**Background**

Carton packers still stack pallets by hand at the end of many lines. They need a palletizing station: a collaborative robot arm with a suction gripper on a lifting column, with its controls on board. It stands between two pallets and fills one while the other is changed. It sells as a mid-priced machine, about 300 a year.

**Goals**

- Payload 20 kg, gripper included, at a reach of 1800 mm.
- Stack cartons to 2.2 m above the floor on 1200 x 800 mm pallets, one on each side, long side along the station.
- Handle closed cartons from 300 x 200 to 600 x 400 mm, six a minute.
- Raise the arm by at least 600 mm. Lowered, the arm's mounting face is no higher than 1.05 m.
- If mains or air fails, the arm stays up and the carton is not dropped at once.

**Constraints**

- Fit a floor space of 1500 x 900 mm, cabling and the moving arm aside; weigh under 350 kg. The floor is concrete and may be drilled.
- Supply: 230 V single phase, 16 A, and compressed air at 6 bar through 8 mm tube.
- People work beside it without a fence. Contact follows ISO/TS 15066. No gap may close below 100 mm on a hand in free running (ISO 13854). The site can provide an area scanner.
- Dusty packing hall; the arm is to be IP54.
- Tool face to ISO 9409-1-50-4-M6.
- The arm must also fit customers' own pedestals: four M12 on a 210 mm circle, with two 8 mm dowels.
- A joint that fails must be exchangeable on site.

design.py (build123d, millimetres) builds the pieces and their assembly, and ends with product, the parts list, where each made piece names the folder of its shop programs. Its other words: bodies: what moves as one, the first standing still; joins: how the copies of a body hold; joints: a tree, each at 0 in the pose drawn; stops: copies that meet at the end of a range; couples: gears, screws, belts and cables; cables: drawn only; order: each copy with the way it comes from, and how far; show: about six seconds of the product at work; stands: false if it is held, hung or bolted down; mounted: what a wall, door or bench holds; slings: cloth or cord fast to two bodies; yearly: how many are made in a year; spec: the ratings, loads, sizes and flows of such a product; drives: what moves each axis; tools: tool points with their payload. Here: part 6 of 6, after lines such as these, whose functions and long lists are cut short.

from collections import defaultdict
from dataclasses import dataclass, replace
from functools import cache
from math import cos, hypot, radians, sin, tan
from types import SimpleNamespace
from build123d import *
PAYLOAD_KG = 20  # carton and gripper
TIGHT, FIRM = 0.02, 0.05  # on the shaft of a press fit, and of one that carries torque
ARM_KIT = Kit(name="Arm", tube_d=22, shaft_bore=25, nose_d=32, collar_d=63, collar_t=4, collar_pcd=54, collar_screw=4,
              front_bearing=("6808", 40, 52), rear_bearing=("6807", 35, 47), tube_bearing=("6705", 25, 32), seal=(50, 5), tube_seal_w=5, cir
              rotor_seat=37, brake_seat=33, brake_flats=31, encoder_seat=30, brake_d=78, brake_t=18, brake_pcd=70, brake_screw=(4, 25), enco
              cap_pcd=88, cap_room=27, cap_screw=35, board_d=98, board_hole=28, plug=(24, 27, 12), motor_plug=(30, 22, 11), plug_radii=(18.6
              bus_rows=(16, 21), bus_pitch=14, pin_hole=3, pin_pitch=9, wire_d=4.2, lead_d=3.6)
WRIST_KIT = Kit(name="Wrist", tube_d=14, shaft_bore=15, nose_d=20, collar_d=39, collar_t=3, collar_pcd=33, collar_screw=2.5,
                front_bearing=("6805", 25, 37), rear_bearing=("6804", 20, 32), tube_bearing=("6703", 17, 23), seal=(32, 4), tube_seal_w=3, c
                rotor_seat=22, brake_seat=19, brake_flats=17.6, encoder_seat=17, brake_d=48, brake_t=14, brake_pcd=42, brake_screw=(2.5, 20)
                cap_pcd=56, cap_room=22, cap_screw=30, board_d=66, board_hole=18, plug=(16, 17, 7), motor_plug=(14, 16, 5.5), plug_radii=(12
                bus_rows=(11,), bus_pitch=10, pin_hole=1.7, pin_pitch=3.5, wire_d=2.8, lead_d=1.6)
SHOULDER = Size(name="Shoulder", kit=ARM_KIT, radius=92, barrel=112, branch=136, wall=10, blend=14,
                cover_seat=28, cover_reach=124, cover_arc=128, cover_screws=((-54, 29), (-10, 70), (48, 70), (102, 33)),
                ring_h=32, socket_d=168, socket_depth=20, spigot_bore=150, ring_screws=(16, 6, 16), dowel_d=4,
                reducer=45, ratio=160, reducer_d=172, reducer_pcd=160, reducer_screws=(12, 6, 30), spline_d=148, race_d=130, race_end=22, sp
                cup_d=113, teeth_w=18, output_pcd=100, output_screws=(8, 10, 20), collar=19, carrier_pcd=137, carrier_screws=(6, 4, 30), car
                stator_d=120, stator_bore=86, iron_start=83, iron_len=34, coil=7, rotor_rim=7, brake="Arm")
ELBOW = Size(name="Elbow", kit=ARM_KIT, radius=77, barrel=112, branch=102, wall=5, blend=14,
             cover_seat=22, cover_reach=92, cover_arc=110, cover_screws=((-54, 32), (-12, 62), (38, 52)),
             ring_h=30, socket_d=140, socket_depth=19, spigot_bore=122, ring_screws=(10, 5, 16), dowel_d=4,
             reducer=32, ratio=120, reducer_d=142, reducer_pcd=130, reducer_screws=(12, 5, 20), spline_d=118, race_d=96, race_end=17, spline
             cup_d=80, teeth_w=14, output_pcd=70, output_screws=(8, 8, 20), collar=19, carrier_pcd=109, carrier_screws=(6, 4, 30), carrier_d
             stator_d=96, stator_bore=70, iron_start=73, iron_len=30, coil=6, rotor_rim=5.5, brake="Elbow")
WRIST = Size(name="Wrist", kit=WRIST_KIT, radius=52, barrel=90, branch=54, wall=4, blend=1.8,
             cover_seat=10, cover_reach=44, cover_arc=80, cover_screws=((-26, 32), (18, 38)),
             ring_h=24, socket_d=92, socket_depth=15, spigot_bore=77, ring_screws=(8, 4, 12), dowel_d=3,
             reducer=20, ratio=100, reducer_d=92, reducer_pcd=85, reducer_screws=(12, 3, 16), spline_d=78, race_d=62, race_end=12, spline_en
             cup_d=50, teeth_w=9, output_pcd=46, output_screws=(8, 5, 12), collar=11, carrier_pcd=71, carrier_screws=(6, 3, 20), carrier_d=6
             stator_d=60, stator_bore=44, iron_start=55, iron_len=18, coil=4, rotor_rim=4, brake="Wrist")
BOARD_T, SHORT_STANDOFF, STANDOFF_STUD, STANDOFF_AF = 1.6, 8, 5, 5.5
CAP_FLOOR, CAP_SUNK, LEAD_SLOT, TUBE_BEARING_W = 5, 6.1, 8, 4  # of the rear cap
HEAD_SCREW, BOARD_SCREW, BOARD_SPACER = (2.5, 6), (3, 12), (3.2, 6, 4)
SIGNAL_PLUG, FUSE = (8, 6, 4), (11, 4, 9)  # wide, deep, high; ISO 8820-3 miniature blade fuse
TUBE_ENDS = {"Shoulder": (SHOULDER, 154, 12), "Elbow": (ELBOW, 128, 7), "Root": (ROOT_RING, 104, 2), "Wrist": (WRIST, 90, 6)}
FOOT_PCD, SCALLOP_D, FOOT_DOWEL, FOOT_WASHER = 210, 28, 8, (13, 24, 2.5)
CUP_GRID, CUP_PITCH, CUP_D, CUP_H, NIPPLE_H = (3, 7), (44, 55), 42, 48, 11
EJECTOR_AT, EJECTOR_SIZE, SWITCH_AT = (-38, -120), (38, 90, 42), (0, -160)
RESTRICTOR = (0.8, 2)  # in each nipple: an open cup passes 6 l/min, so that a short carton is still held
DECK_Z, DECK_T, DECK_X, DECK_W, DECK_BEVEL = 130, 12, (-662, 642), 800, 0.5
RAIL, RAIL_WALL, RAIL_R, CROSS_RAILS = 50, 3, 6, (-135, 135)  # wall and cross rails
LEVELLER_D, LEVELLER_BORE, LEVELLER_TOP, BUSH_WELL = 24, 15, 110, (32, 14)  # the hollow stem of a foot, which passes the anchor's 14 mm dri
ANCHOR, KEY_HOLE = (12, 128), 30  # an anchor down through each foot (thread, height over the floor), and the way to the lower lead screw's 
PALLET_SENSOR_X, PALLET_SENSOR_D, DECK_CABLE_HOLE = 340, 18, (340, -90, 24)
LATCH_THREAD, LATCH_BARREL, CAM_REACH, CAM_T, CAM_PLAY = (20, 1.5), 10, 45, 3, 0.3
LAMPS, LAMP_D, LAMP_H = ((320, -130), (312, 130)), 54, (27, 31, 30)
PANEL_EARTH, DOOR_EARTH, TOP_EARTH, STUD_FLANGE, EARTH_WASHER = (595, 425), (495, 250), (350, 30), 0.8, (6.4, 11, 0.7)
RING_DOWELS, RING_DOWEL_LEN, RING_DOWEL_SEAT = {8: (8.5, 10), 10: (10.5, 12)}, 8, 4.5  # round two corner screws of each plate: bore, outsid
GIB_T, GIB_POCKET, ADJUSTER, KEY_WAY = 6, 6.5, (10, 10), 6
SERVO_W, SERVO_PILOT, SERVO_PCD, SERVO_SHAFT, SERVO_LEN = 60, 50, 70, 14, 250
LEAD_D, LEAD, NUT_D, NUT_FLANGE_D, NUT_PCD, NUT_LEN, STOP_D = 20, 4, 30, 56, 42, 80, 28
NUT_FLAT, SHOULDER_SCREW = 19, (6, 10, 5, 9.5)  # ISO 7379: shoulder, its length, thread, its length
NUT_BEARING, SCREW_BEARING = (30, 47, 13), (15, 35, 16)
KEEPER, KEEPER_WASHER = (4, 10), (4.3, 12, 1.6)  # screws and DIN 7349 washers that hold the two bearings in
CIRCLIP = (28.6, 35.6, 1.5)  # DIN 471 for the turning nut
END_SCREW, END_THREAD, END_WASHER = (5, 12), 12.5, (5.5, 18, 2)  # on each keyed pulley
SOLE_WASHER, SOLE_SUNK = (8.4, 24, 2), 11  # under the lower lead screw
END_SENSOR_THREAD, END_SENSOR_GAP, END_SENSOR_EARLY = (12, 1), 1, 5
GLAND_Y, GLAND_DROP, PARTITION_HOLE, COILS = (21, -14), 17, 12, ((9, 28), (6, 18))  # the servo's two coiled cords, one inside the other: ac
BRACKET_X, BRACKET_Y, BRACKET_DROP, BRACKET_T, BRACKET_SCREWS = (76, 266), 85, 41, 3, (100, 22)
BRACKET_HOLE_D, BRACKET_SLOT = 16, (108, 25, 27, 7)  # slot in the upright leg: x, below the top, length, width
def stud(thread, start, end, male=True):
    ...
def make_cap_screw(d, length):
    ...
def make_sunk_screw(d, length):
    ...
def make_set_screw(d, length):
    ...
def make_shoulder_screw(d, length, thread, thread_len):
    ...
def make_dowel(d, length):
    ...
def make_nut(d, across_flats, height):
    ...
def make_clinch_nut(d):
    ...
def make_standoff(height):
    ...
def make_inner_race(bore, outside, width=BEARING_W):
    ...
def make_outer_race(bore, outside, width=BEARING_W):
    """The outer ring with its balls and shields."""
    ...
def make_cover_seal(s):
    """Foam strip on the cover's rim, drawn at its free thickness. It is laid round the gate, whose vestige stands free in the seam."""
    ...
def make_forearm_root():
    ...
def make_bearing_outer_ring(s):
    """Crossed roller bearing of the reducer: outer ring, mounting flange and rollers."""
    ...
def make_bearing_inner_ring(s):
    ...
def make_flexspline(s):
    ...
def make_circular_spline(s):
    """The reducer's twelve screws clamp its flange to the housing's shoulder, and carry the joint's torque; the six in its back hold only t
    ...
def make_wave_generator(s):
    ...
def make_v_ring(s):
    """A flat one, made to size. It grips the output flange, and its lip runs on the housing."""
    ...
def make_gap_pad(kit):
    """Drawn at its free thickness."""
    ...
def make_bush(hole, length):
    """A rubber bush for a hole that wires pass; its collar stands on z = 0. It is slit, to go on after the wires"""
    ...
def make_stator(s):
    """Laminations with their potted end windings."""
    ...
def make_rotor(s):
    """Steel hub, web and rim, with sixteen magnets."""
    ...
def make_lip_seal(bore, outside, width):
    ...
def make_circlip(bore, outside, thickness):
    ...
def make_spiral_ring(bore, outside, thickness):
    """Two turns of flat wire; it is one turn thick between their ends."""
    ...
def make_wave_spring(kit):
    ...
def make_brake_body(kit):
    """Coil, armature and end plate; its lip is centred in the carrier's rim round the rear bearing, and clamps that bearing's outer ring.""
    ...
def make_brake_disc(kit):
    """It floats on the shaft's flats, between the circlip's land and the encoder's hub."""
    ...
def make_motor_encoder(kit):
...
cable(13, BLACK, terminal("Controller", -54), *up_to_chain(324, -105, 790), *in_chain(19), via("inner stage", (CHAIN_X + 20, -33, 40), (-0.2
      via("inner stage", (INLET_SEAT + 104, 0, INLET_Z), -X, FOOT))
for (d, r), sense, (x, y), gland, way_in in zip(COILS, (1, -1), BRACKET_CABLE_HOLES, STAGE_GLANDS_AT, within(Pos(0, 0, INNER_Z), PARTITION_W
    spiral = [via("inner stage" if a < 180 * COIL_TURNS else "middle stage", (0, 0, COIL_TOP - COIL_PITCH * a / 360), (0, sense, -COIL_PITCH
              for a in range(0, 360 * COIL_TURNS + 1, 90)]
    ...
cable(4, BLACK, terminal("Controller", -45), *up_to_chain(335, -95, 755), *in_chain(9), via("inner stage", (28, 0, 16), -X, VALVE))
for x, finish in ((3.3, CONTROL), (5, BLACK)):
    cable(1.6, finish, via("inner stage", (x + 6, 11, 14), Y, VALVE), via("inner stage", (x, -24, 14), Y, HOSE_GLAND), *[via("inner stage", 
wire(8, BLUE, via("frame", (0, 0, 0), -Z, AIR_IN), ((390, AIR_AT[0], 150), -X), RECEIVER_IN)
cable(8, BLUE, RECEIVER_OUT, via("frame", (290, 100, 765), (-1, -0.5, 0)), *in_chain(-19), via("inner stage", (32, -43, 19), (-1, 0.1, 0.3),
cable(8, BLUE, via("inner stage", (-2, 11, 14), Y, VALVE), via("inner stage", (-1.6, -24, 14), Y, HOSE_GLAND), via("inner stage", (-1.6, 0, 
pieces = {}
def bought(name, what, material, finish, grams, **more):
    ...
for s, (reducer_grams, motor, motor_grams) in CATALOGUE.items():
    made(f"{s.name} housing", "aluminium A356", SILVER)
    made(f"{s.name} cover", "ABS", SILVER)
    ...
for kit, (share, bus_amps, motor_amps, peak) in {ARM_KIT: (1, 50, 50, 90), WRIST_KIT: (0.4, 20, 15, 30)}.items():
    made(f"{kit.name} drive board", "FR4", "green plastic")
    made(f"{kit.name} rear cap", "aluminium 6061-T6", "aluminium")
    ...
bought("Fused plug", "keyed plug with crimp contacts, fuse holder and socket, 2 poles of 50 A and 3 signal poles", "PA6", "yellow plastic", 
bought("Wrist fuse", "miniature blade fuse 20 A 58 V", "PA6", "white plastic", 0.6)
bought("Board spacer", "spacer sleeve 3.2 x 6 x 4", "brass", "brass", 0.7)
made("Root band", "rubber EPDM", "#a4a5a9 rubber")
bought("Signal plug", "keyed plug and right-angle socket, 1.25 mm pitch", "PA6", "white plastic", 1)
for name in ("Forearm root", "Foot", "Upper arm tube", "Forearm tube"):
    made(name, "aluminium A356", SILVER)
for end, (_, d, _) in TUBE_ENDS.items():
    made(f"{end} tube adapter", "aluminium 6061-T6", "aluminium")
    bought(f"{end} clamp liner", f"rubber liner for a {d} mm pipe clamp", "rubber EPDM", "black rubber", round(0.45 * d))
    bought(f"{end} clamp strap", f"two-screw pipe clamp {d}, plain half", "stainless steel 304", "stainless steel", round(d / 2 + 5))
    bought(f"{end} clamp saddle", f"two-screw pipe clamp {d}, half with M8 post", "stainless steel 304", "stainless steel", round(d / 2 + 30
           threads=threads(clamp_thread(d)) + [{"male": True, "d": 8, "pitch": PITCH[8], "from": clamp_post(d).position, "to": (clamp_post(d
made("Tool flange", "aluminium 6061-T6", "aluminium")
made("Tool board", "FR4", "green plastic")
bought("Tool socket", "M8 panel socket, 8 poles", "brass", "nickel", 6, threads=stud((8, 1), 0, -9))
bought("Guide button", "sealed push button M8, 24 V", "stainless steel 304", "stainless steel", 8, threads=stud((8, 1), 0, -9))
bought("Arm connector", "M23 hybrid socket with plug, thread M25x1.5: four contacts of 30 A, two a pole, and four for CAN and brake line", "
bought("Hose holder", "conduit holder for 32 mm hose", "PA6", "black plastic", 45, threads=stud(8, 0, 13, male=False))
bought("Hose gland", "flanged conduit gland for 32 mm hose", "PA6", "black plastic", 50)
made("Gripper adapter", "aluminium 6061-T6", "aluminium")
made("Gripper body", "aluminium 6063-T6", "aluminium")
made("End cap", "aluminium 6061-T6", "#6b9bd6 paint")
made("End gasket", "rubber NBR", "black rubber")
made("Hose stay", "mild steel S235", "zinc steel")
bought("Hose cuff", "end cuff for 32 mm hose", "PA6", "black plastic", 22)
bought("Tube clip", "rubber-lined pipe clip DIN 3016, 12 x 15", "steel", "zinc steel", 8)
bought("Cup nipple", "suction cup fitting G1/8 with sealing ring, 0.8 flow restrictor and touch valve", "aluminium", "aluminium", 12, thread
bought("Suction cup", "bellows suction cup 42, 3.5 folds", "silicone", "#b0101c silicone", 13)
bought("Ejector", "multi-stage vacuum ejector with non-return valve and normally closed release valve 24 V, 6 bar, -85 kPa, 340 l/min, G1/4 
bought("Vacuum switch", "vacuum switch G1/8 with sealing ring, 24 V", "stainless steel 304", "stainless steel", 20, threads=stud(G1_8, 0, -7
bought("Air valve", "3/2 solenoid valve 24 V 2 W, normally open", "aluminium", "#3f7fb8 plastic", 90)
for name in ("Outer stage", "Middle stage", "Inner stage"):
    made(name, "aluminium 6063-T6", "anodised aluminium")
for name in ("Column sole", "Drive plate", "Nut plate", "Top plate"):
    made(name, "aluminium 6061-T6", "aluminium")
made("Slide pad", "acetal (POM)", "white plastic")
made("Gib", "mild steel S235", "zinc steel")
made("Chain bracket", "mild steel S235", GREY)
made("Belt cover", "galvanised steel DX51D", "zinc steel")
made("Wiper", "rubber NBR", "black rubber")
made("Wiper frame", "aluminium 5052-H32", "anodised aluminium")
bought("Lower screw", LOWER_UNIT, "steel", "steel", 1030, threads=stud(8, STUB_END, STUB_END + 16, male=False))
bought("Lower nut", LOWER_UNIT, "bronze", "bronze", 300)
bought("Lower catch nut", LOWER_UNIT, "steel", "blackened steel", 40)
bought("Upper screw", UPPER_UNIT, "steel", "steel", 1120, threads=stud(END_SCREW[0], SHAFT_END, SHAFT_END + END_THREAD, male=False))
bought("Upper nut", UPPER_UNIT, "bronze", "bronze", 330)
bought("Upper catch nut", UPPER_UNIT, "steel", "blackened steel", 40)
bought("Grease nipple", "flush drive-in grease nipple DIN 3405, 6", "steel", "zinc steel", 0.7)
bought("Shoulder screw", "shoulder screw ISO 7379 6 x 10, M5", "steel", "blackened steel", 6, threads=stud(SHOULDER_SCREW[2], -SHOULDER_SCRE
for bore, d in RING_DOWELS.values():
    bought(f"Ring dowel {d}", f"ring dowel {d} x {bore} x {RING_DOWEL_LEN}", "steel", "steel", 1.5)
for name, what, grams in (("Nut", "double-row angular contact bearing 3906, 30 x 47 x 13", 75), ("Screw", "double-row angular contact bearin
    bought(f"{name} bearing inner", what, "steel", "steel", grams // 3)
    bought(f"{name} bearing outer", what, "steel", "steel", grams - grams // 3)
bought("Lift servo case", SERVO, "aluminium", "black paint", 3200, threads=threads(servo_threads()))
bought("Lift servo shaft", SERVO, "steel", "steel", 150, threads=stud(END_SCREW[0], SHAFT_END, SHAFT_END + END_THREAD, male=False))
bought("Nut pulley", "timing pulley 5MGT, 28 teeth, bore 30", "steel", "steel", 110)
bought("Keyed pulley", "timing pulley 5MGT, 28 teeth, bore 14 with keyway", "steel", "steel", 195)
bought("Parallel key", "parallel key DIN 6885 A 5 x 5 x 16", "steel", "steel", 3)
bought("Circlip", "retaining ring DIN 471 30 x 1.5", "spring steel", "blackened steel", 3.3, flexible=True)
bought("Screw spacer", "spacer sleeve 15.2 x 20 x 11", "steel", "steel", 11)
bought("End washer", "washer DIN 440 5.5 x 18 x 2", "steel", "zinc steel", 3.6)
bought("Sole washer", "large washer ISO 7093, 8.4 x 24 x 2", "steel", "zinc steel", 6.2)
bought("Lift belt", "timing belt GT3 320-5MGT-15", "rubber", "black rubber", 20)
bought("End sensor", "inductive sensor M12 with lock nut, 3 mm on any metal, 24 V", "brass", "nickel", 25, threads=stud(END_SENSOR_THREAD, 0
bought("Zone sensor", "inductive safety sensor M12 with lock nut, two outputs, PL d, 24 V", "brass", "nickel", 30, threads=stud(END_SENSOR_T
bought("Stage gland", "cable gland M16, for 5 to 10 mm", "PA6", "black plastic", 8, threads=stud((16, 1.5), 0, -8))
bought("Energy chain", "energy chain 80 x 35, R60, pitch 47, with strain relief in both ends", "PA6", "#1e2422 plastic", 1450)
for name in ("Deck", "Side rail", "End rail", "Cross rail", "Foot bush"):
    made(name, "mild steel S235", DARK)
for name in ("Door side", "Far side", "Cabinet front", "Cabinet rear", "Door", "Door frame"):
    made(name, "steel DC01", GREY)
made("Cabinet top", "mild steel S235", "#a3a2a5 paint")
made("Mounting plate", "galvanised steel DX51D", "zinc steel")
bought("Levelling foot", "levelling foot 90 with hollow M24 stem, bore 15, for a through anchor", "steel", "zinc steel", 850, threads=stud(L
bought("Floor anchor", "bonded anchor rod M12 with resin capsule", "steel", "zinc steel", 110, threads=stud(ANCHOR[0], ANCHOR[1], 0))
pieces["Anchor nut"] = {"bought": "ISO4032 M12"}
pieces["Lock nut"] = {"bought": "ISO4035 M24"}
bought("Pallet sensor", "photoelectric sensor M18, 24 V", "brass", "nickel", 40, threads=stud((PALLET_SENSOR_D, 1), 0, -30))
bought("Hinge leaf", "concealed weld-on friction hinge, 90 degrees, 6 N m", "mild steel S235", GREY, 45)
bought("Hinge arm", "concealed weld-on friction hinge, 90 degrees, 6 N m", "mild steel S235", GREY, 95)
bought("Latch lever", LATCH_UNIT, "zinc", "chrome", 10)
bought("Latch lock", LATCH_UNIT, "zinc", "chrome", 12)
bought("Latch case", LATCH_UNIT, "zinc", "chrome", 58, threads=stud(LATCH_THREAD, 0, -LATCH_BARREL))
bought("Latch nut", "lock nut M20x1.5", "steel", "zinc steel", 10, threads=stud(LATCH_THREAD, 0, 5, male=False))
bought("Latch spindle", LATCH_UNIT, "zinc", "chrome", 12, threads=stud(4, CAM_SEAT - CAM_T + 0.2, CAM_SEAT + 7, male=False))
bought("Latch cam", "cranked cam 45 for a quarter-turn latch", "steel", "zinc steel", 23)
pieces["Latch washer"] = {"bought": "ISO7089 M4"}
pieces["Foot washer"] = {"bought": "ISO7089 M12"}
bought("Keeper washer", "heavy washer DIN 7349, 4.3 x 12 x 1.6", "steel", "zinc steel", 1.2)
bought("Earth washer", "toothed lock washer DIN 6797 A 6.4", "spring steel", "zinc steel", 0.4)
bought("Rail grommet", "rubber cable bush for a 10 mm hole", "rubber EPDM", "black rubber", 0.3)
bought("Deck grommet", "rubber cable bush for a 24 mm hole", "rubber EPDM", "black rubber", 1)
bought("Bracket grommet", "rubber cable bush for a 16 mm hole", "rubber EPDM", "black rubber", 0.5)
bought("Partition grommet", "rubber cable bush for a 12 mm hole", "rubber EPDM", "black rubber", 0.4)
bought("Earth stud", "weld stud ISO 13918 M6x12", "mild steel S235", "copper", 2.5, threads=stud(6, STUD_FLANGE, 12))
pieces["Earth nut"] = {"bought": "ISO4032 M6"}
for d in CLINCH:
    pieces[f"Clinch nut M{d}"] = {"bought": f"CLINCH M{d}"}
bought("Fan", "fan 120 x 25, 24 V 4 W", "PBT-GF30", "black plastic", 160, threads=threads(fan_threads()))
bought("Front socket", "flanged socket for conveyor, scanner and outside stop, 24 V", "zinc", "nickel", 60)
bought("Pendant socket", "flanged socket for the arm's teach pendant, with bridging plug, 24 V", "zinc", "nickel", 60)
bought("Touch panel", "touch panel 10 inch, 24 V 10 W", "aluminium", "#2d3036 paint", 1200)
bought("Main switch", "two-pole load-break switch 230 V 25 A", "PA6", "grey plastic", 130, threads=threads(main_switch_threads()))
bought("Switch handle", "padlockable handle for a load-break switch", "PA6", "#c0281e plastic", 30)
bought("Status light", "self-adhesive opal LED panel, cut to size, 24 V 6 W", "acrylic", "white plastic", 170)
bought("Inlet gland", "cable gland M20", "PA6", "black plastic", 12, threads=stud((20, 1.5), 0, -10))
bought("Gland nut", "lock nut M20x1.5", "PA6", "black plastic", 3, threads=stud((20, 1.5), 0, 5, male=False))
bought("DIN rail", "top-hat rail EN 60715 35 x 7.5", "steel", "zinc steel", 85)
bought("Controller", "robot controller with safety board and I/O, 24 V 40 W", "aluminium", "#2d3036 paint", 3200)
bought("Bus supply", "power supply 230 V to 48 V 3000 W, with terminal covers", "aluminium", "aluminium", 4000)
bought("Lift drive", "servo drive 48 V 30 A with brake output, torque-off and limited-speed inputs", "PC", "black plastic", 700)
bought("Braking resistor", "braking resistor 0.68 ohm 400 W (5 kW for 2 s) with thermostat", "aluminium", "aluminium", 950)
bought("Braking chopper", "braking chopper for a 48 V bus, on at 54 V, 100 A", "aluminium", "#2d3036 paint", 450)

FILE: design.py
bought("Rescue unit", "brake release unit with 48 V 2 Ah NiMH battery, fuse, charger and CAN", "aluminium", "#2d3036 paint", 1500)
bought("Axis selector", "rotary switch 22, eight positions, 24 V", "PA6", "black plastic", 35, threads=stud(PANEL_THREAD, 0, -14))
bought("Release button", "hold-to-run push button 22, two make contacts, 48 V", "stainless steel 304", "stainless steel", 35, threads=stud(PANEL_THREAD, 0, -14))
bought("Air receiver", "air receiver 2 l, 16 bar, with two push-in ports", "stainless steel 304", "stainless steel", 1500)
bought("Air service unit", "air service unit G1/4: lockable shut-off and dump valve, filter-regulator with gauge, pressure switch 24 V and non-return valve", "aluminium", "#8a888c plastic", 750)
bought("Breaker", "two-pole circuit breaker 230 V C20", "PA6", "white plastic", 240)
bought("Logic supply", "power supply 230 V to 24 V 240 W", "aluminium", "aluminium", 620)
bought("Safety relay", "configurable safety relay 24 V, 16 inputs and 6 timed outputs, PL e", "PC", "yellow plastic", 330)
bought("Contactor", "DC contactor 48 V 80 A with mirror contact, coil 24 V", "PA6", "grey plastic", 480)
bought("Precharge relay", "relay module 48 V with 10 ohm 50 W precharge resistor, coil 24 V", "PA6", "grey plastic", 120)
bought("Arm breaker", "DC circuit breaker 60 V 50 A", "PA6", "white plastic", 120)
bought("Lift breaker", "DC circuit breaker 60 V 25 A", "PA6", "white plastic", 120)
LAMP = "signal lamp 54, green LED 24 V 2 W"
bought("Lamp base", LAMP, "PC", "black plastic", 50, threads=stud(PANEL_THREAD, 0, -14))
bought("Lamp lens", LAMP, "PC", "#a6f7ae plastic", 40)
bought("Lamp cap", LAMP, "PC", "black plastic", 30)
bought("Stop switch", "emergency stop button 22, two break contacts", "PA6", "yellow plastic", 45, threads=stud(PANEL_THREAD, 0, -14))
bought("Stop button", "emergency stop button 22, two break contacts", "PA6", "#c0281e plastic", 15)
bought("Push button", "push button 22, 24 V", "stainless steel 304", "stainless steel", 35, threads=stud(PANEL_THREAD, 0, -14))
bought("Panel nut", "lock nut M22x1", "brass", "nickel", 6, threads=stud(PANEL_THREAD, 0, 4, male=False))

for name in places:
    kind, _, size = name.rpartition(" ")
    if standard := {"Cap screw": "ISO4762", "Countersunk screw": "ISO10642", "Set screw": "ISO4026", "Dowel": "ISO2338"}.get(kind):
        pieces[name] = {"bought": f"{standard} {size}", "finish": "zinc steel" if kind == "Countersunk screw" else "blackened steel"}  # screws are class 10.9
    elif kind == "Standoff":
        height = int(size[3:])
        bought(name, f"hexagon spacer {size}, male and female", "brass", "brass", round(height / 5), threads=stud(3, 0, -STANDOFF_STUD) + stud(3, height, height - 6, male=False))

if __name__ == "__main__":
    assembly = Compound(children=[
        *copies("Top plate", make_top_plate()),  # Top plate
        *copies("Chain bracket", make_chain_bracket()),  # Chain bracket
        *copies("Bracket grommet", make_bush(BRACKET_HOLE_D, BRACKET_T + 2)),  # Bracket grommet
        *copies("Deck", make_deck()),  # Deck
        *copies("Side rail", make_side_rail()),  # Side rail
        *copies("End rail", make_end_rail()),  # End rail
        *copies("Cross rail", make_cross_rail()),  # Cross rail
        *copies("Foot bush", make_foot_bush()),  # Foot bush
        *copies("Rail grommet", make_bush(10, RAIL_WALL + 1)),  # Rail grommet
        *copies("Deck grommet", make_bush(DECK_CABLE_HOLE[2], DECK_T)),  # Deck grommet
        *copies("Levelling foot", make_levelling_foot()),  # Levelling foot
        *copies("Lock nut", make_nut(LEVELLER_D, 36, 12)),  # Lock nut
        *copies("Floor anchor", make_floor_anchor()),  # Floor anchor
        *copies("Anchor nut", make_nut(ANCHOR[0], 18, 10.8)),  # Anchor nut
        *copies("Pallet sensor", make_threaded_sensor(PALLET_SENSOR_D, 30, 5)),  # Pallet sensor
        *copies("Drive plate", make_drive_plate()),  # Drive plate
        *copies("Column sole", make_column_sole()),  # Column sole
        *copies("Nut bearing inner", make_inner_race(*NUT_BEARING)),  # Nut bearing inner
        *copies("Nut bearing outer", make_outer_race(*NUT_BEARING)),  # Nut bearing outer
        *copies("Screw bearing inner", make_inner_race(*SCREW_BEARING)),  # Screw bearing inner
        *copies("Screw bearing outer", make_outer_race(*SCREW_BEARING)),  # Screw bearing outer
        *copies("Lower nut", make_lower_nut()),  # Lower nut
        *copies("Lower screw", make_lower_screw()),  # Lower screw
        *copies("Upper screw", make_upper_screw()),  # Upper screw
        *copies("Upper nut", make_upper_nut()),  # Upper nut
        *copies("Lower catch nut", make_catch_nut()),  # Lower catch nut
        *copies("Upper catch nut", make_catch_nut()),  # Upper catch nut
        *copies("Grease nipple", make_grease_nipple()),  # Grease nipple
        *copies("Lift servo case", make_servo_case()),  # Lift servo case
        *copies("Lift servo shaft", make_servo_shaft()),  # Lift servo shaft
        *copies("Nut pulley", make_pulley(NUT_D, False)),  # Nut pulley
        *copies("Keyed pulley", make_pulley(SERVO_SHAFT + TIGHT, True)),  # Keyed pulley
        *copies("Parallel key", make_key()),  # Parallel key
        *copies("Circlip", make_circlip(*CIRCLIP)),  # Circlip
        *copies("End washer", make_washer(*END_WASHER)),  # End washer
        *copies("Keeper washer", make_washer(*KEEPER_WASHER)),  # Keeper washer
        *copies("Screw spacer", make_washer(*SPACER)),  # Screw spacer
        *copies("Lift belt", make_belt()),  # Lift belt
        *copies("Nut plate", make_nut_plate()),  # Nut plate
        *copies("Inner stage", make_inner_stage()),  # Inner stage
        *copies("Slide pad", make_slide_pad()),  # Slide pad
        *copies("Gib", make_gib()),  # Gib
        *copies("Set screw M10x10", make_set_screw(*ADJUSTER)),  # Set screw M10x10
        *copies("Shoulder screw", make_shoulder_screw(*SHOULDER_SCREW)),  # Shoulder screw
        *copies("Ring dowel 10", make_washer(*RING_DOWELS[8], RING_DOWEL_LEN)),  # Ring dowel 10
        *copies("Ring dowel 12", make_washer(*RING_DOWELS[10], RING_DOWEL_LEN)),  # Ring dowel 12
        *copies("Partition grommet", make_bush(PARTITION_HOLE, 4)),  # Partition grommet

        *copies("Middle stage", make_middle_stage()),  # Middle stage
        *copies("Sole washer", make_washer(*SOLE_WASHER)),  # Sole washer
        *copies("Outer stage", make_outer_stage()),  # Outer stage
        *copies("End sensor", make_threaded_sensor(END_SENSOR_THREAD[0], END_SENSOR_REACH, 35)),  # End sensor
        *copies("Zone sensor", make_threaded_sensor(END_SENSOR_THREAD[0], END_SENSOR_REACH, 35)),  # Zone sensor
        *copies("Wiper", make_wiper()),  # Wiper
        *copies("Wiper frame", make_wiper_frame()),  # Wiper frame
        *copies("Belt cover", make_belt_cover()),  # Belt cover
        *copies("Mounting plate", make_mounting_plate()),  # Mounting plate
        *copies("DIN rail", make_din_rail()),  # DIN rail
        *copies("Breaker", make_din_gear("Breaker")),  # Breaker
        *copies("Logic supply", make_din_gear("Logic supply")),  # Logic supply
        *copies("Safety relay", make_din_gear("Safety relay")),  # Safety relay
        *copies("Contactor", make_din_gear("Contactor")),  # Contactor
        *copies("Precharge relay", make_din_gear("Precharge relay")),  # Precharge relay
        *copies("Arm breaker", make_din_gear("Arm breaker")),  # Arm breaker
        *copies("Lift breaker", make_din_gear("Lift breaker")),  # Lift breaker
        *copies("Clinch nut M5", make_clinch_nut(5)),  # Clinch nut M5
        *copies("Earth washer", make_washer(*EARTH_WASHER)),  # Earth washer
        *copies("Earth nut", make_nut(6, 10, 5.2)),  # Earth nut
        *copies("Controller", make_gear("Controller")),  # Controller
        *copies("Bus supply", make_gear("Bus supply")),  # Bus supply
        *copies("Lift drive", make_gear("Lift drive")),  # Lift drive
        *copies("Braking resistor", make_gear("Braking resistor")),  # Braking resistor
        *copies("Braking chopper", make_gear("Braking chopper")),  # Braking chopper
        *copies("Rescue unit", make_gear("Rescue unit")),  # Rescue unit
        *copies("Air receiver", make_air_receiver()),  # Air receiver
        *copies("Air service unit", make_service_unit()),  # Air service unit
        *copies("Axis selector", make_axis_selector()),  # Axis selector
        *copies("Release button", make_panel_device(28, 7, 30)),  # Release button
        *copies("Energy chain", make_energy_chain()),  # Energy chain
        *copies("Door side", make_door_side()),  # Door side
        *copies("Far side", make_far_side()),  # Far side
        *copies("Cabinet front", make_cabinet_front()),  # Cabinet front
        *copies("Cabinet rear", make_cabinet_rear()),  # Cabinet rear
        *copies("Door", make_door()),  # Door
        *copies("Door frame", make_door_frame()),  # Door frame
        *copies("Hinge leaf", make_hinge_leaf()),  # Hinge leaf
        *copies("Hinge arm", make_hinge_arm()),  # Hinge arm
        *copies("Clinch nut M4", make_clinch_nut(4)),  # Clinch nut M4
        *copies("Earth stud", make_earth_stud()),  # Earth stud
        *copies("Clinch nut M3", make_clinch_nut(3)),  # Clinch nut M3
        *copies("Latch case", make_latch_case()),  # Latch case
        *copies("Latch spindle", make_latch_spindle()),  # Latch spindle
        *copies("Latch lever", make_latch_lever()),  # Latch lever
        *copies("Latch lock", make_latch_lock()),  # Latch lock
        *copies("Latch nut", make_nut(LATCH_THREAD[0], 26, 5)),  # Latch nut
        *copies("Latch cam", make_latch_cam()),  # Latch cam
        *copies("Latch washer", make_washer(4.3, 9, 0.8)),  # Latch washer
        *copies("Fan", make_fan()),  # Fan
        *copies("Front socket", make_front_socket()),  # Front socket
        *copies("Pendant socket", make_front_socket()),  # Pendant socket
        *copies("Main switch", make_main_switch()),  # Main switch
        *copies("Switch handle", make_switch_handle()),  # Switch handle
        *copies("Touch panel", make_touch_panel()),  # Touch panel
        *copies("Status light", make_status_light()),  # Status light
        *copies("Inlet gland", make_gland(20, 10.4, 10)),  # Inlet gland
        *copies("Gland nut", make_nut(20, 26, 5)),  # Gland nut
        *copies("Lamp base", make_panel_device(LAMP_D, LAMP_H[0], 22)),  # Lamp base
        *copies("Stop switch", make_panel_device(30, 8, 48)),  # Stop switch
        *copies("Lamp lens", make_lamp_tier(LAMP_H[1])),  # Lamp lens
        *copies("Lamp cap", make_lamp_tier(LAMP_H[2])),  # Lamp cap
        *copies("Cabinet top", make_cabinet_top()),  # Cabinet top
        *copies("Stop button", make_stop_button()),  # Stop button
        *copies("Push button", make_panel_device(28, 7, 38)),  # Push button
        *copies("Panel nut", make_nut(22, 26, 4)),  # Panel nut
        *copies("Stage gland", make_gland(16, 9.4)),  # Stage gland
        *copies("Air valve", make_valve()),  # Air valve
        *copies("Hose gland", make_hose_gland()),  # Hose gland
        *copies("Foot", make_foot()),  # Foot
        *copies("Arm connector", make_arm_connector()),  # Arm connector
        *copies("Foot washer", make_washer(*FOOT_WASHER)),  # Foot washer
        *copies("Shoulder housing", make_shoulder_housing()),  # Shoulder housing
        *copies("Shoulder output flange", make_shoulder_output_flange()),  # Shoulder output flange
        *copies("Shoulder V-ring", make_v_ring(SHOULDER)),  # Shoulder V-ring
        *copies("Arm wire bush", make_bush(ARM_KIT.tube_d - 2, 5)),  # Arm wire bush
        *copies("Shoulder bearing outer ring", make_bearing_outer_ring(SHOULDER)),  # Shoulder bearing outer ring
        *copies("Shoulder circular spline", make_circular_spline(SHOULDER)),  # Shoulder circular spline
        *copies("Shoulder wave generator", make_wave_generator(SHOULDER)),  # Shoulder wave generator
        *copies("Shoulder bearing inner ring", make_bearing_inner_ring(SHOULDER)),  # Shoulder bearing inner ring
        *copies("Shoulder flexspline", make_flexspline(SHOULDER)),  # Shoulder flexspline
        *copies("Shoulder wire tube", make_shoulder_wire_tube()),  # Shoulder wire tube
        *copies("Shoulder rotor shaft", make_shoulder_rotor_shaft()),  # Shoulder rotor shaft
        *copies("Shoulder rotor", make_rotor(SHOULDER)),  # Shoulder rotor
        *copies("Shoulder stator", make_stator(SHOULDER)),  # Shoulder stator
        *copies("Shoulder bearing flange", make_shoulder_bearing_flange()),  # Shoulder bearing flange
        *copies("Shoulder motor carrier", make_shoulder_motor_carrier()),  # Shoulder motor carrier
        *copies("Arm front bearing inner", make_inner_race(*ARM_KIT.front_bearing[1:])),  # Arm front bearing inner
        *copies("Arm front bearing outer", make_outer_race(*ARM_KIT.front_bearing[1:])),  # Arm front bearing outer
        *copies("Arm rear bearing inner", make_inner_race(*ARM_KIT.rear_bearing[1:])),  # Arm rear bearing inner
        *copies("Arm rear bearing outer", make_outer_race(*ARM_KIT.rear_bearing[1:])),  # Arm rear bearing outer
        *copies("Arm wave spring", make_wave_spring(ARM_KIT)),  # Arm wave spring
        *copies("Arm shaft seal", make_lip_seal(ARM_KIT.front_bearing[1], *ARM_KIT.seal)),  # Arm shaft seal
        *copies("Arm tube seal", make_lip_seal(ARM_KIT.tube_d, ARM_KIT.nose_d, ARM_KIT.tube_seal_w)),  # Arm tube seal
        *copies("Arm circlip", make_spiral_ring(*ARM_KIT.circlip)),  # Arm circlip
        *copies("Arm rear cap", make_arm_rear_cap()),  # Arm rear cap
        *copies("Arm tube bearing inner", make_inner_race(*ARM_KIT.tube_bearing[1:], TUBE_BEARING_W)),  # Arm tube bearing inner
        *copies("Arm tube bearing outer", make_outer_race(*ARM_KIT.tube_bearing[1:], TUBE_BEARING_W)),  # Arm tube bearing outer
        *copies("Arm gap pad", make_gap_pad(ARM_KIT)),  # Arm gap pad
        *copies("Arm brake body", make_brake_body(ARM_KIT)),  # Arm brake body
        *copies("Arm brake disc", make_brake_disc(ARM_KIT)),  # Arm brake disc
        *copies("Arm motor encoder", make_motor_encoder(ARM_KIT)),  # Arm motor encoder
        *copies("Arm output encoder", make_output_encoder(ARM_KIT)),  # Arm output encoder
        *copies("Arm read head", make_read_head(ARM_KIT)),  # Arm read head
        *copies("Arm drive board", make_arm_drive_board()),  # Arm drive board
        *copies("Arm power plug", make_plug(*ARM_KIT.plug)),  # Arm power plug
        *copies("Arm motor plug", make_plug(*ARM_KIT.motor_plug)),  # Arm motor plug
        *copies("Signal plug", make_plug(*SIGNAL_PLUG)),  # Signal plug
        *copies("Fused plug", make_fused_plug()),  # Fused plug
        *copies("Wrist fuse", make_fuse()),  # Wrist fuse
        *copies("Board spacer", make_washer(*BOARD_SPACER)),  # Board spacer
        *copies("Shoulder band", make_shoulder_band()),  # Shoulder band
        *copies("Upper arm tube", make_upper_arm_tube()),  # Upper arm tube
        *copies("Shoulder tube adapter", make_shoulder_tube_adapter()),  # Shoulder tube adapter
        *copies("Elbow tube adapter", make_elbow_tube_adapter()),  # Elbow tube adapter
        *copies("Elbow housing", make_elbow_housing()),  # Elbow housing
        *copies("Elbow output flange", make_elbow_output_flange()),  # Elbow output flange
        *copies("Elbow V-ring", make_v_ring(ELBOW)),  # Elbow V-ring
        *copies("Elbow bearing outer ring", make_bearing_outer_ring(ELBOW)),  # Elbow bearing outer ring
        *copies("Elbow circular spline", make_circular_spline(ELBOW)),  # Elbow circular spline
        *copies("Elbow wave generator", make_wave_generator(ELBOW)),  # Elbow wave generator
        *copies("Elbow bearing inner ring", make_bearing_inner_ring(ELBOW)),  # Elbow bearing inner ring
        *copies("Elbow flexspline", make_flexspline(ELBOW)),  # Elbow flexspline
        *copies("Elbow wire tube", make_elbow_wire_tube()),  # Elbow wire tube
        *copies("Elbow rotor shaft", make_elbow_rotor_shaft()),  # Elbow rotor shaft
        *copies("Elbow rotor", make_rotor(ELBOW)),  # Elbow rotor
        *copies("Elbow stator", make_stator(ELBOW)),  # Elbow stator
        *copies("Elbow bearing flange", make_elbow_bearing_flange()),  # Elbow bearing flange
        *copies("Elbow motor carrier", make_elbow_motor_carrier()),  # Elbow motor carrier
        *copies("Elbow brake body", make_brake_body(ARM_KIT)),  # Elbow brake body
        *copies("Elbow brake disc", make_brake_disc(ARM_KIT)),  # Elbow brake disc
        *copies("Elbow band", make_elbow_band()),  # Elbow band
        *copies("Forearm root", make_forearm_root()),  # Forearm root
        *copies("Forearm tube", make_forearm_tube()),  # Forearm tube
        *copies("Root tube adapter", make_root_tube_adapter()),  # Root tube adapter
        *copies("Root band", make_root_band()),  # Root band
        *copies("Wrist tube adapter", make_wrist_tube_adapter()),  # Wrist tube adapter
        *copies("Wrist band", make_wrist_band()),  # Wrist band
        *copies("Wrist housing", make_wrist_housing()),  # Wrist housing
        *copies("Wrist output flange", make_wrist_output_flange()),  # Wrist output flange
        *copies("Wrist V-ring", make_v_ring(WRIST)),  # Wrist V-ring
        *copies("Wrist wire bush", make_bush(WRIST_KIT.tube_d - 2, 5)),  # Wrist wire bush
        *copies("Wrist bearing outer ring", make_bearing_outer_ring(WRIST)),  # Wrist bearing outer ring
        *copies("Wrist circular spline", make_circular_spline(WRIST)),  # Wrist circular spline
        *copies("Wrist wave generator", make_wave_generator(WRIST)),  # Wrist wave generator
        *copies("Wrist bearing inner ring", make_bearing_inner_ring(WRIST)),  # Wrist bearing inner ring
        *copies("Wrist flexspline", make_flexspline(WRIST)),  # Wrist flexspline
        *copies("Wrist wire tube", make_wrist_wire_tube()),  # Wrist wire tube
        *copies("Wrist rotor shaft", make_wrist_rotor_shaft()),  # Wrist rotor shaft
        *copies("Wrist rotor", make_rotor(WRIST)),  # Wrist rotor
        *copies("Wrist stator", make_stator(WRIST)),  # Wrist stator
        *copies("Wrist bearing flange", make_wrist_bearing_flange()),  # Wrist bearing flange
        *copies("Wrist motor carrier", make_wrist_motor_carrier()),  # Wrist motor carrier
        *copies("Wrist front bearing inner", make_inner_race(*WRIST_KIT.front_bearing[1:])),  # Wrist front bearing inner
        *copies("Wrist front bearing outer", make_outer_race(*WRIST_KIT.front_bearing[1:])),  # Wrist front bearing outer
        *copies("Wrist rear bearing inner", make_inner_race(*WRIST_KIT.rear_bearing[1:])),  # Wrist rear bearing inner
        *copies("Wrist rear bearing outer", make_outer_race(*WRIST_KIT.rear_bearing[1:])),  # Wrist rear bearing outer
        *copies("Wrist wave spring", make_wave_spring(WRIST_KIT)),  # Wrist wave spring
        *copies("Wrist shaft seal", make_lip_seal(WRIST_KIT.front_bearing[1], *WRIST_KIT.seal)),  # Wrist shaft seal
        *copies("Wrist tube seal", make_lip_seal(WRIST_KIT.tube_d, WRIST_KIT.nose_d, WRIST_KIT.tube_seal_w)),  # Wrist tube seal
        *copies("Wrist circlip", make_spiral_ring(*WRIST_KIT.circlip)),  # Wrist circlip
        *copies("Wrist rear cap", make_wrist_rear_cap()),  # Wrist rear cap
        *copies("Wrist tube bearing inner", make_inner_race(*WRIST_KIT.tube_bearing[1:], TUBE_BEARING_W)),  # Wrist tube bearing inner
        *copies("Wrist tube bearing outer", make_outer_race(*WRIST_KIT.tube_bearing[1:], TUBE_BEARING_W)),  # Wrist tube bearing outer
        *copies("Wrist gap pad", make_gap_pad(WRIST_KIT)),  # Wrist gap pad
        *copies("Wrist brake body", make_brake_body(WRIST_KIT)),  # Wrist brake body
        *copies("Wrist brake disc", make_brake_disc(WRIST_KIT)),  # Wrist brake disc
        *copies("Wrist motor encoder", make_motor_encoder(WRIST_KIT)),  # Wrist motor encoder
        *copies("Wrist output encoder", make_output_encoder(WRIST_KIT)),  # Wrist output encoder
        *copies("Wrist read head", make_read_head(WRIST_KIT)),  # Wrist read head
        *copies("Wrist drive board", make_wrist_drive_board()),  # Wrist drive board
        *copies("Wrist power plug", make_plug(*WRIST_KIT.plug)),  # Wrist power plug
        *copies("Wrist motor plug", make_plug(*WRIST_KIT.motor_plug)),  # Wrist motor plug
        *copies("Tool flange", make_tool_flange()),  # Tool flange
        *copies("Tool board", make_tool_board()),  # Tool board
        *copies("Tool socket", make_tool_socket()),  # Tool socket
        *copies("Guide button", make_guide_button()),  # Guide button
        *copies("Shoulder cover", make_shoulder_cover()),  # Shoulder cover
        *copies("Shoulder cover seal", make_cover_seal(SHOULDER)),  # Shoulder cover seal
        *copies("Elbow cover", make_elbow_cover()),  # Elbow cover
        *copies("Elbow cover seal", make_cover_seal(ELBOW)),  # Elbow cover seal
        *copies("Wrist cover", make_wrist_cover()),  # Wrist cover
        *copies("Wrist cover seal", make_cover_seal(WRIST)),  # Wrist cover seal
        *copies("Shoulder clamp liner", make_clamp_liner(TUBE_ENDS["Shoulder"][1])),  # Shoulder clamp liner
        *copies("Shoulder clamp saddle", make_clamp_saddle(TUBE_ENDS["Shoulder"][1])),  # Shoulder clamp saddle
        *copies("Shoulder clamp strap", make_clamp_strap(TUBE_ENDS["Shoulder"][1])),  # Shoulder clamp strap
        *copies("Hose holder", make_hose_holder()),  # Hose holder
        *copies("Elbow clamp liner", make_clamp_liner(TUBE_ENDS["Elbow"][1])),  # Elbow clamp liner
        *copies("Elbow clamp saddle", make_clamp_saddle(TUBE_ENDS["Elbow"][1])),  # Elbow clamp saddle
        *copies("Elbow clamp strap", make_clamp_strap(TUBE_ENDS["Elbow"][1])),  # Elbow clamp strap
        *copies("Root clamp liner", make_clamp_liner(TUBE_ENDS["Root"][1])),  # Root clamp liner
        *copies("Root clamp saddle", make_clamp_saddle(TUBE_ENDS["Root"][1])),  # Root clamp saddle
        *copies("Root clamp strap", make_clamp_strap(TUBE_ENDS["Root"][1])),  # Root clamp strap
        *copies("Wrist clamp liner", make_clamp_liner(TUBE_ENDS["Wrist"][1])),  # Wrist clamp liner
        *copies("Wrist clamp saddle", make_clamp_saddle(TUBE_ENDS["Wrist"][1])),  # Wrist clamp saddle
        *copies("Wrist clamp strap", make_clamp_strap(TUBE_ENDS["Wrist"][1])),  # Wrist clamp strap
        *copies("Gripper body", make_gripper_body()),  # Gripper body
        *copies("Gripper adapter", make_gripper_adapter()),  # Gripper adapter
        *copies("Cup nipple", make_cup_nipple()),  # Cup nipple
        *copies("Suction cup", make_suction_cup()),  # Suction cup
        *copies("End gasket", make_end_gasket()),  # End gasket
        *copies("End cap", make_end_cap()),  # End cap
        *copies("Vacuum switch", make_vacuum_switch()),  # Vacuum switch
        *copies("Ejector", make_ejector()),  # Ejector
        *copies("Hose stay", make_hose_stay()),  # Hose stay
        *copies("Hose cuff", make_hose_cuff()),  # Hose cuff
        *copies("Tube clip", make_tube_clip()),  # Tube clip
        *copies("Cap screw M10x20", make_cap_screw(10, 20)),  # Cap screw M10x20
        *copies("Cap screw M10x30", make_cap_screw(10, 30)),  # Cap screw M10x30
        *copies("Cap screw M10x35", make_cap_screw(10, 35)),  # Cap screw M10x35
        *copies("Cap screw M12x35", make_cap_screw(12, 35)),  # Cap screw M12x35
        *copies("Cap screw M2.5x20", make_cap_screw(2.5, 20)),  # Cap screw M2.5x20
        *copies("Cap screw M2.5x6", make_cap_screw(2.5, 6)),  # Cap screw M2.5x6
        *copies("Cap screw M2.5x8", make_cap_screw(2.5, 8)),  # Cap screw M2.5x8
        *copies("Cap screw M3x10", make_cap_screw(3, 10)),  # Cap screw M3x10
        *copies("Cap screw M3x12", make_cap_screw(3, 12)),  # Cap screw M3x12
        *copies("Cap screw M3x16", make_cap_screw(3, 16)),  # Cap screw M3x16
        *copies("Cap screw M3x20", make_cap_screw(3, 20)),  # Cap screw M3x20
        *copies("Cap screw M3x30", make_cap_screw(3, 30)),  # Cap screw M3x30
        *copies("Cap screw M3x35", make_cap_screw(3, 35)),  # Cap screw M3x35
        *copies("Cap screw M3x6", make_cap_screw(3, 6)),  # Cap screw M3x6
        *copies("Cap screw M3x8", make_cap_screw(3, 8)),  # Cap screw M3x8
        *copies("Cap screw M4x10", make_cap_screw(4, 10)),  # Cap screw M4x10
        *copies("Cap screw M4x12", make_cap_screw(4, 12)),  # Cap screw M4x12
        *copies("Cap screw M4x25", make_cap_screw(4, 25)),  # Cap screw M4x25
        *copies("Cap screw M4x30", make_cap_screw(4, 30)),  # Cap screw M4x30
        *copies("Cap screw M4x8", make_cap_screw(4, 8)),  # Cap screw M4x8
        *copies("Cap screw M5x10", make_cap_screw(5, 10)),  # Cap screw M5x10
        *copies("Cap screw M5x12", make_cap_screw(5, 12)),  # Cap screw M5x12
        *copies("Cap screw M5x20", make_cap_screw(5, 20)),  # Cap screw M5x20
        *copies("Cap screw M5x8", make_cap_screw(5, 8)),  # Cap screw M5x8
        *copies("Cap screw M6x10", make_cap_screw(6, 10)),  # Cap screw M6x10
        *copies("Cap screw M6x12", make_cap_screw(6, 12)),  # Cap screw M6x12
        *copies("Cap screw M6x16", make_cap_screw(6, 16)),  # Cap screw M6x16
        *copies("Cap screw M6x30", make_cap_screw(6, 30)),  # Cap screw M6x30
        *copies("Cap screw M8x16", make_cap_screw(8, 16)),  # Cap screw M8x16
        *copies("Cap screw M8x20", make_cap_screw(8, 20)),  # Cap screw M8x20
        *copies("Cap screw M8x40", make_cap_screw(8, 40)),  # Cap screw M8x40
        *copies("Countersunk screw M3x10", make_sunk_screw(3, 10)),  # Countersunk screw M3x10
        *copies("Countersunk screw M4x10", make_sunk_screw(4, 10)),  # Countersunk screw M4x10
        *copies("Countersunk screw M4x12", make_sunk_screw(4, 12)),  # Countersunk screw M4x12
        *copies("Countersunk screw M4x8", make_sunk_screw(4, 8)),  # Countersunk screw M4x8
        *copies("Countersunk screw M5x16", make_sunk_screw(5, 16)),  # Countersunk screw M5x16
        *copies("Countersunk screw M5x20", make_sunk_screw(5, 20)),  # Countersunk screw M5x20
        *copies("Countersunk screw M6x16", make_sunk_screw(6, 16)),  # Countersunk screw M6x16
        *copies("Dowel 3x10", make_dowel(3, 10)),  # Dowel 3x10
        *copies("Dowel 4x10", make_dowel(4, 10)),  # Dowel 4x10
        *copies("Dowel 6x10", make_dowel(6, 10)),  # Dowel 6x10
        *copies("Dowel 6x12", make_dowel(6, 12)),  # Dowel 6x12
        *copies("Dowel 8x20", make_dowel(8, 20)),  # Dowel 8x20
        *copies("Standoff M3x8", make_standoff(8)),  # Standoff M3x8
    ])

CUP_MOUTH, EJECTOR_MOUTH = BAR * cup_places()[1] * Pos(0, 0, NIPPLE_H + CUP_H - 10), EJECTOR * EJECTOR_INLET * Pos(0, 0, 10 - EJECTOR_SIZE[1])

product = {
    "name": "Palletizing station with a 20 kg collaborative arm on a lifting column",
    "yearly": 300,
    "pieces": pieces,
    "bodies": bodies,
    "joins": joins,
    "joints": joints,
    "stops": stops,
    "couples": couples,
    "drives": drives,
    "slings": [["Energy chain-1", "frame", "inner stage"]],  # a chain of rigid links that rolls through its loop, drawn in one piece
    "tools": [{"on": "Tool flange-1", "at": TOOL.position, "payload_kg": PAYLOAD_KG}],
    "stands": False,
    "mounted": [f"{piece}-{k + 1}" for piece in ("Levelling foot", "Floor anchor") for k in range(len(FEET))],
    "cables": cables,
    "order": order,
    "show": [{"move": {"lift": -170, "J2": 8, "J3": 6, "J4": 14}, "seconds": 1.2},
             {"move": {"lift": 0, "J2": -8, "J3": 6, "J4": -2}, "seconds": 1},
             {"move": {"lift": 110, "J1": -85, "J2": -16, "J3": 24, "J4": 8, "J5": 8, "J6": 90}, "seconds": 1.6},
             {"move": {"lift": 20, "J2": -6, "J3": 30, "J4": 24, "J5": 0}, "seconds": 0.9},
             {"move": {"lift": 0, "J1": 0, "J2": 0, "J3": 0, "J4": 0, "J6": 0}, "seconds": 1.5}],
    "spec": {"grams": 300000, "volts": 230, "watts": 3000, "mates": [["Tool flange-1", "PCD 50"], ["Foot-1", "PCD 210"]],
             "loads": [{"on": "Gripper body-1", "newtons": 15 * PAYLOAD_KG}],  # the payload at one and a half g
             "flows": [{"of": "air", "bar": 0.85, "in": CUP_MOUTH.position, "out": EJECTOR_MOUTH.position, "bore": RESTRICTOR[0]}]},
}
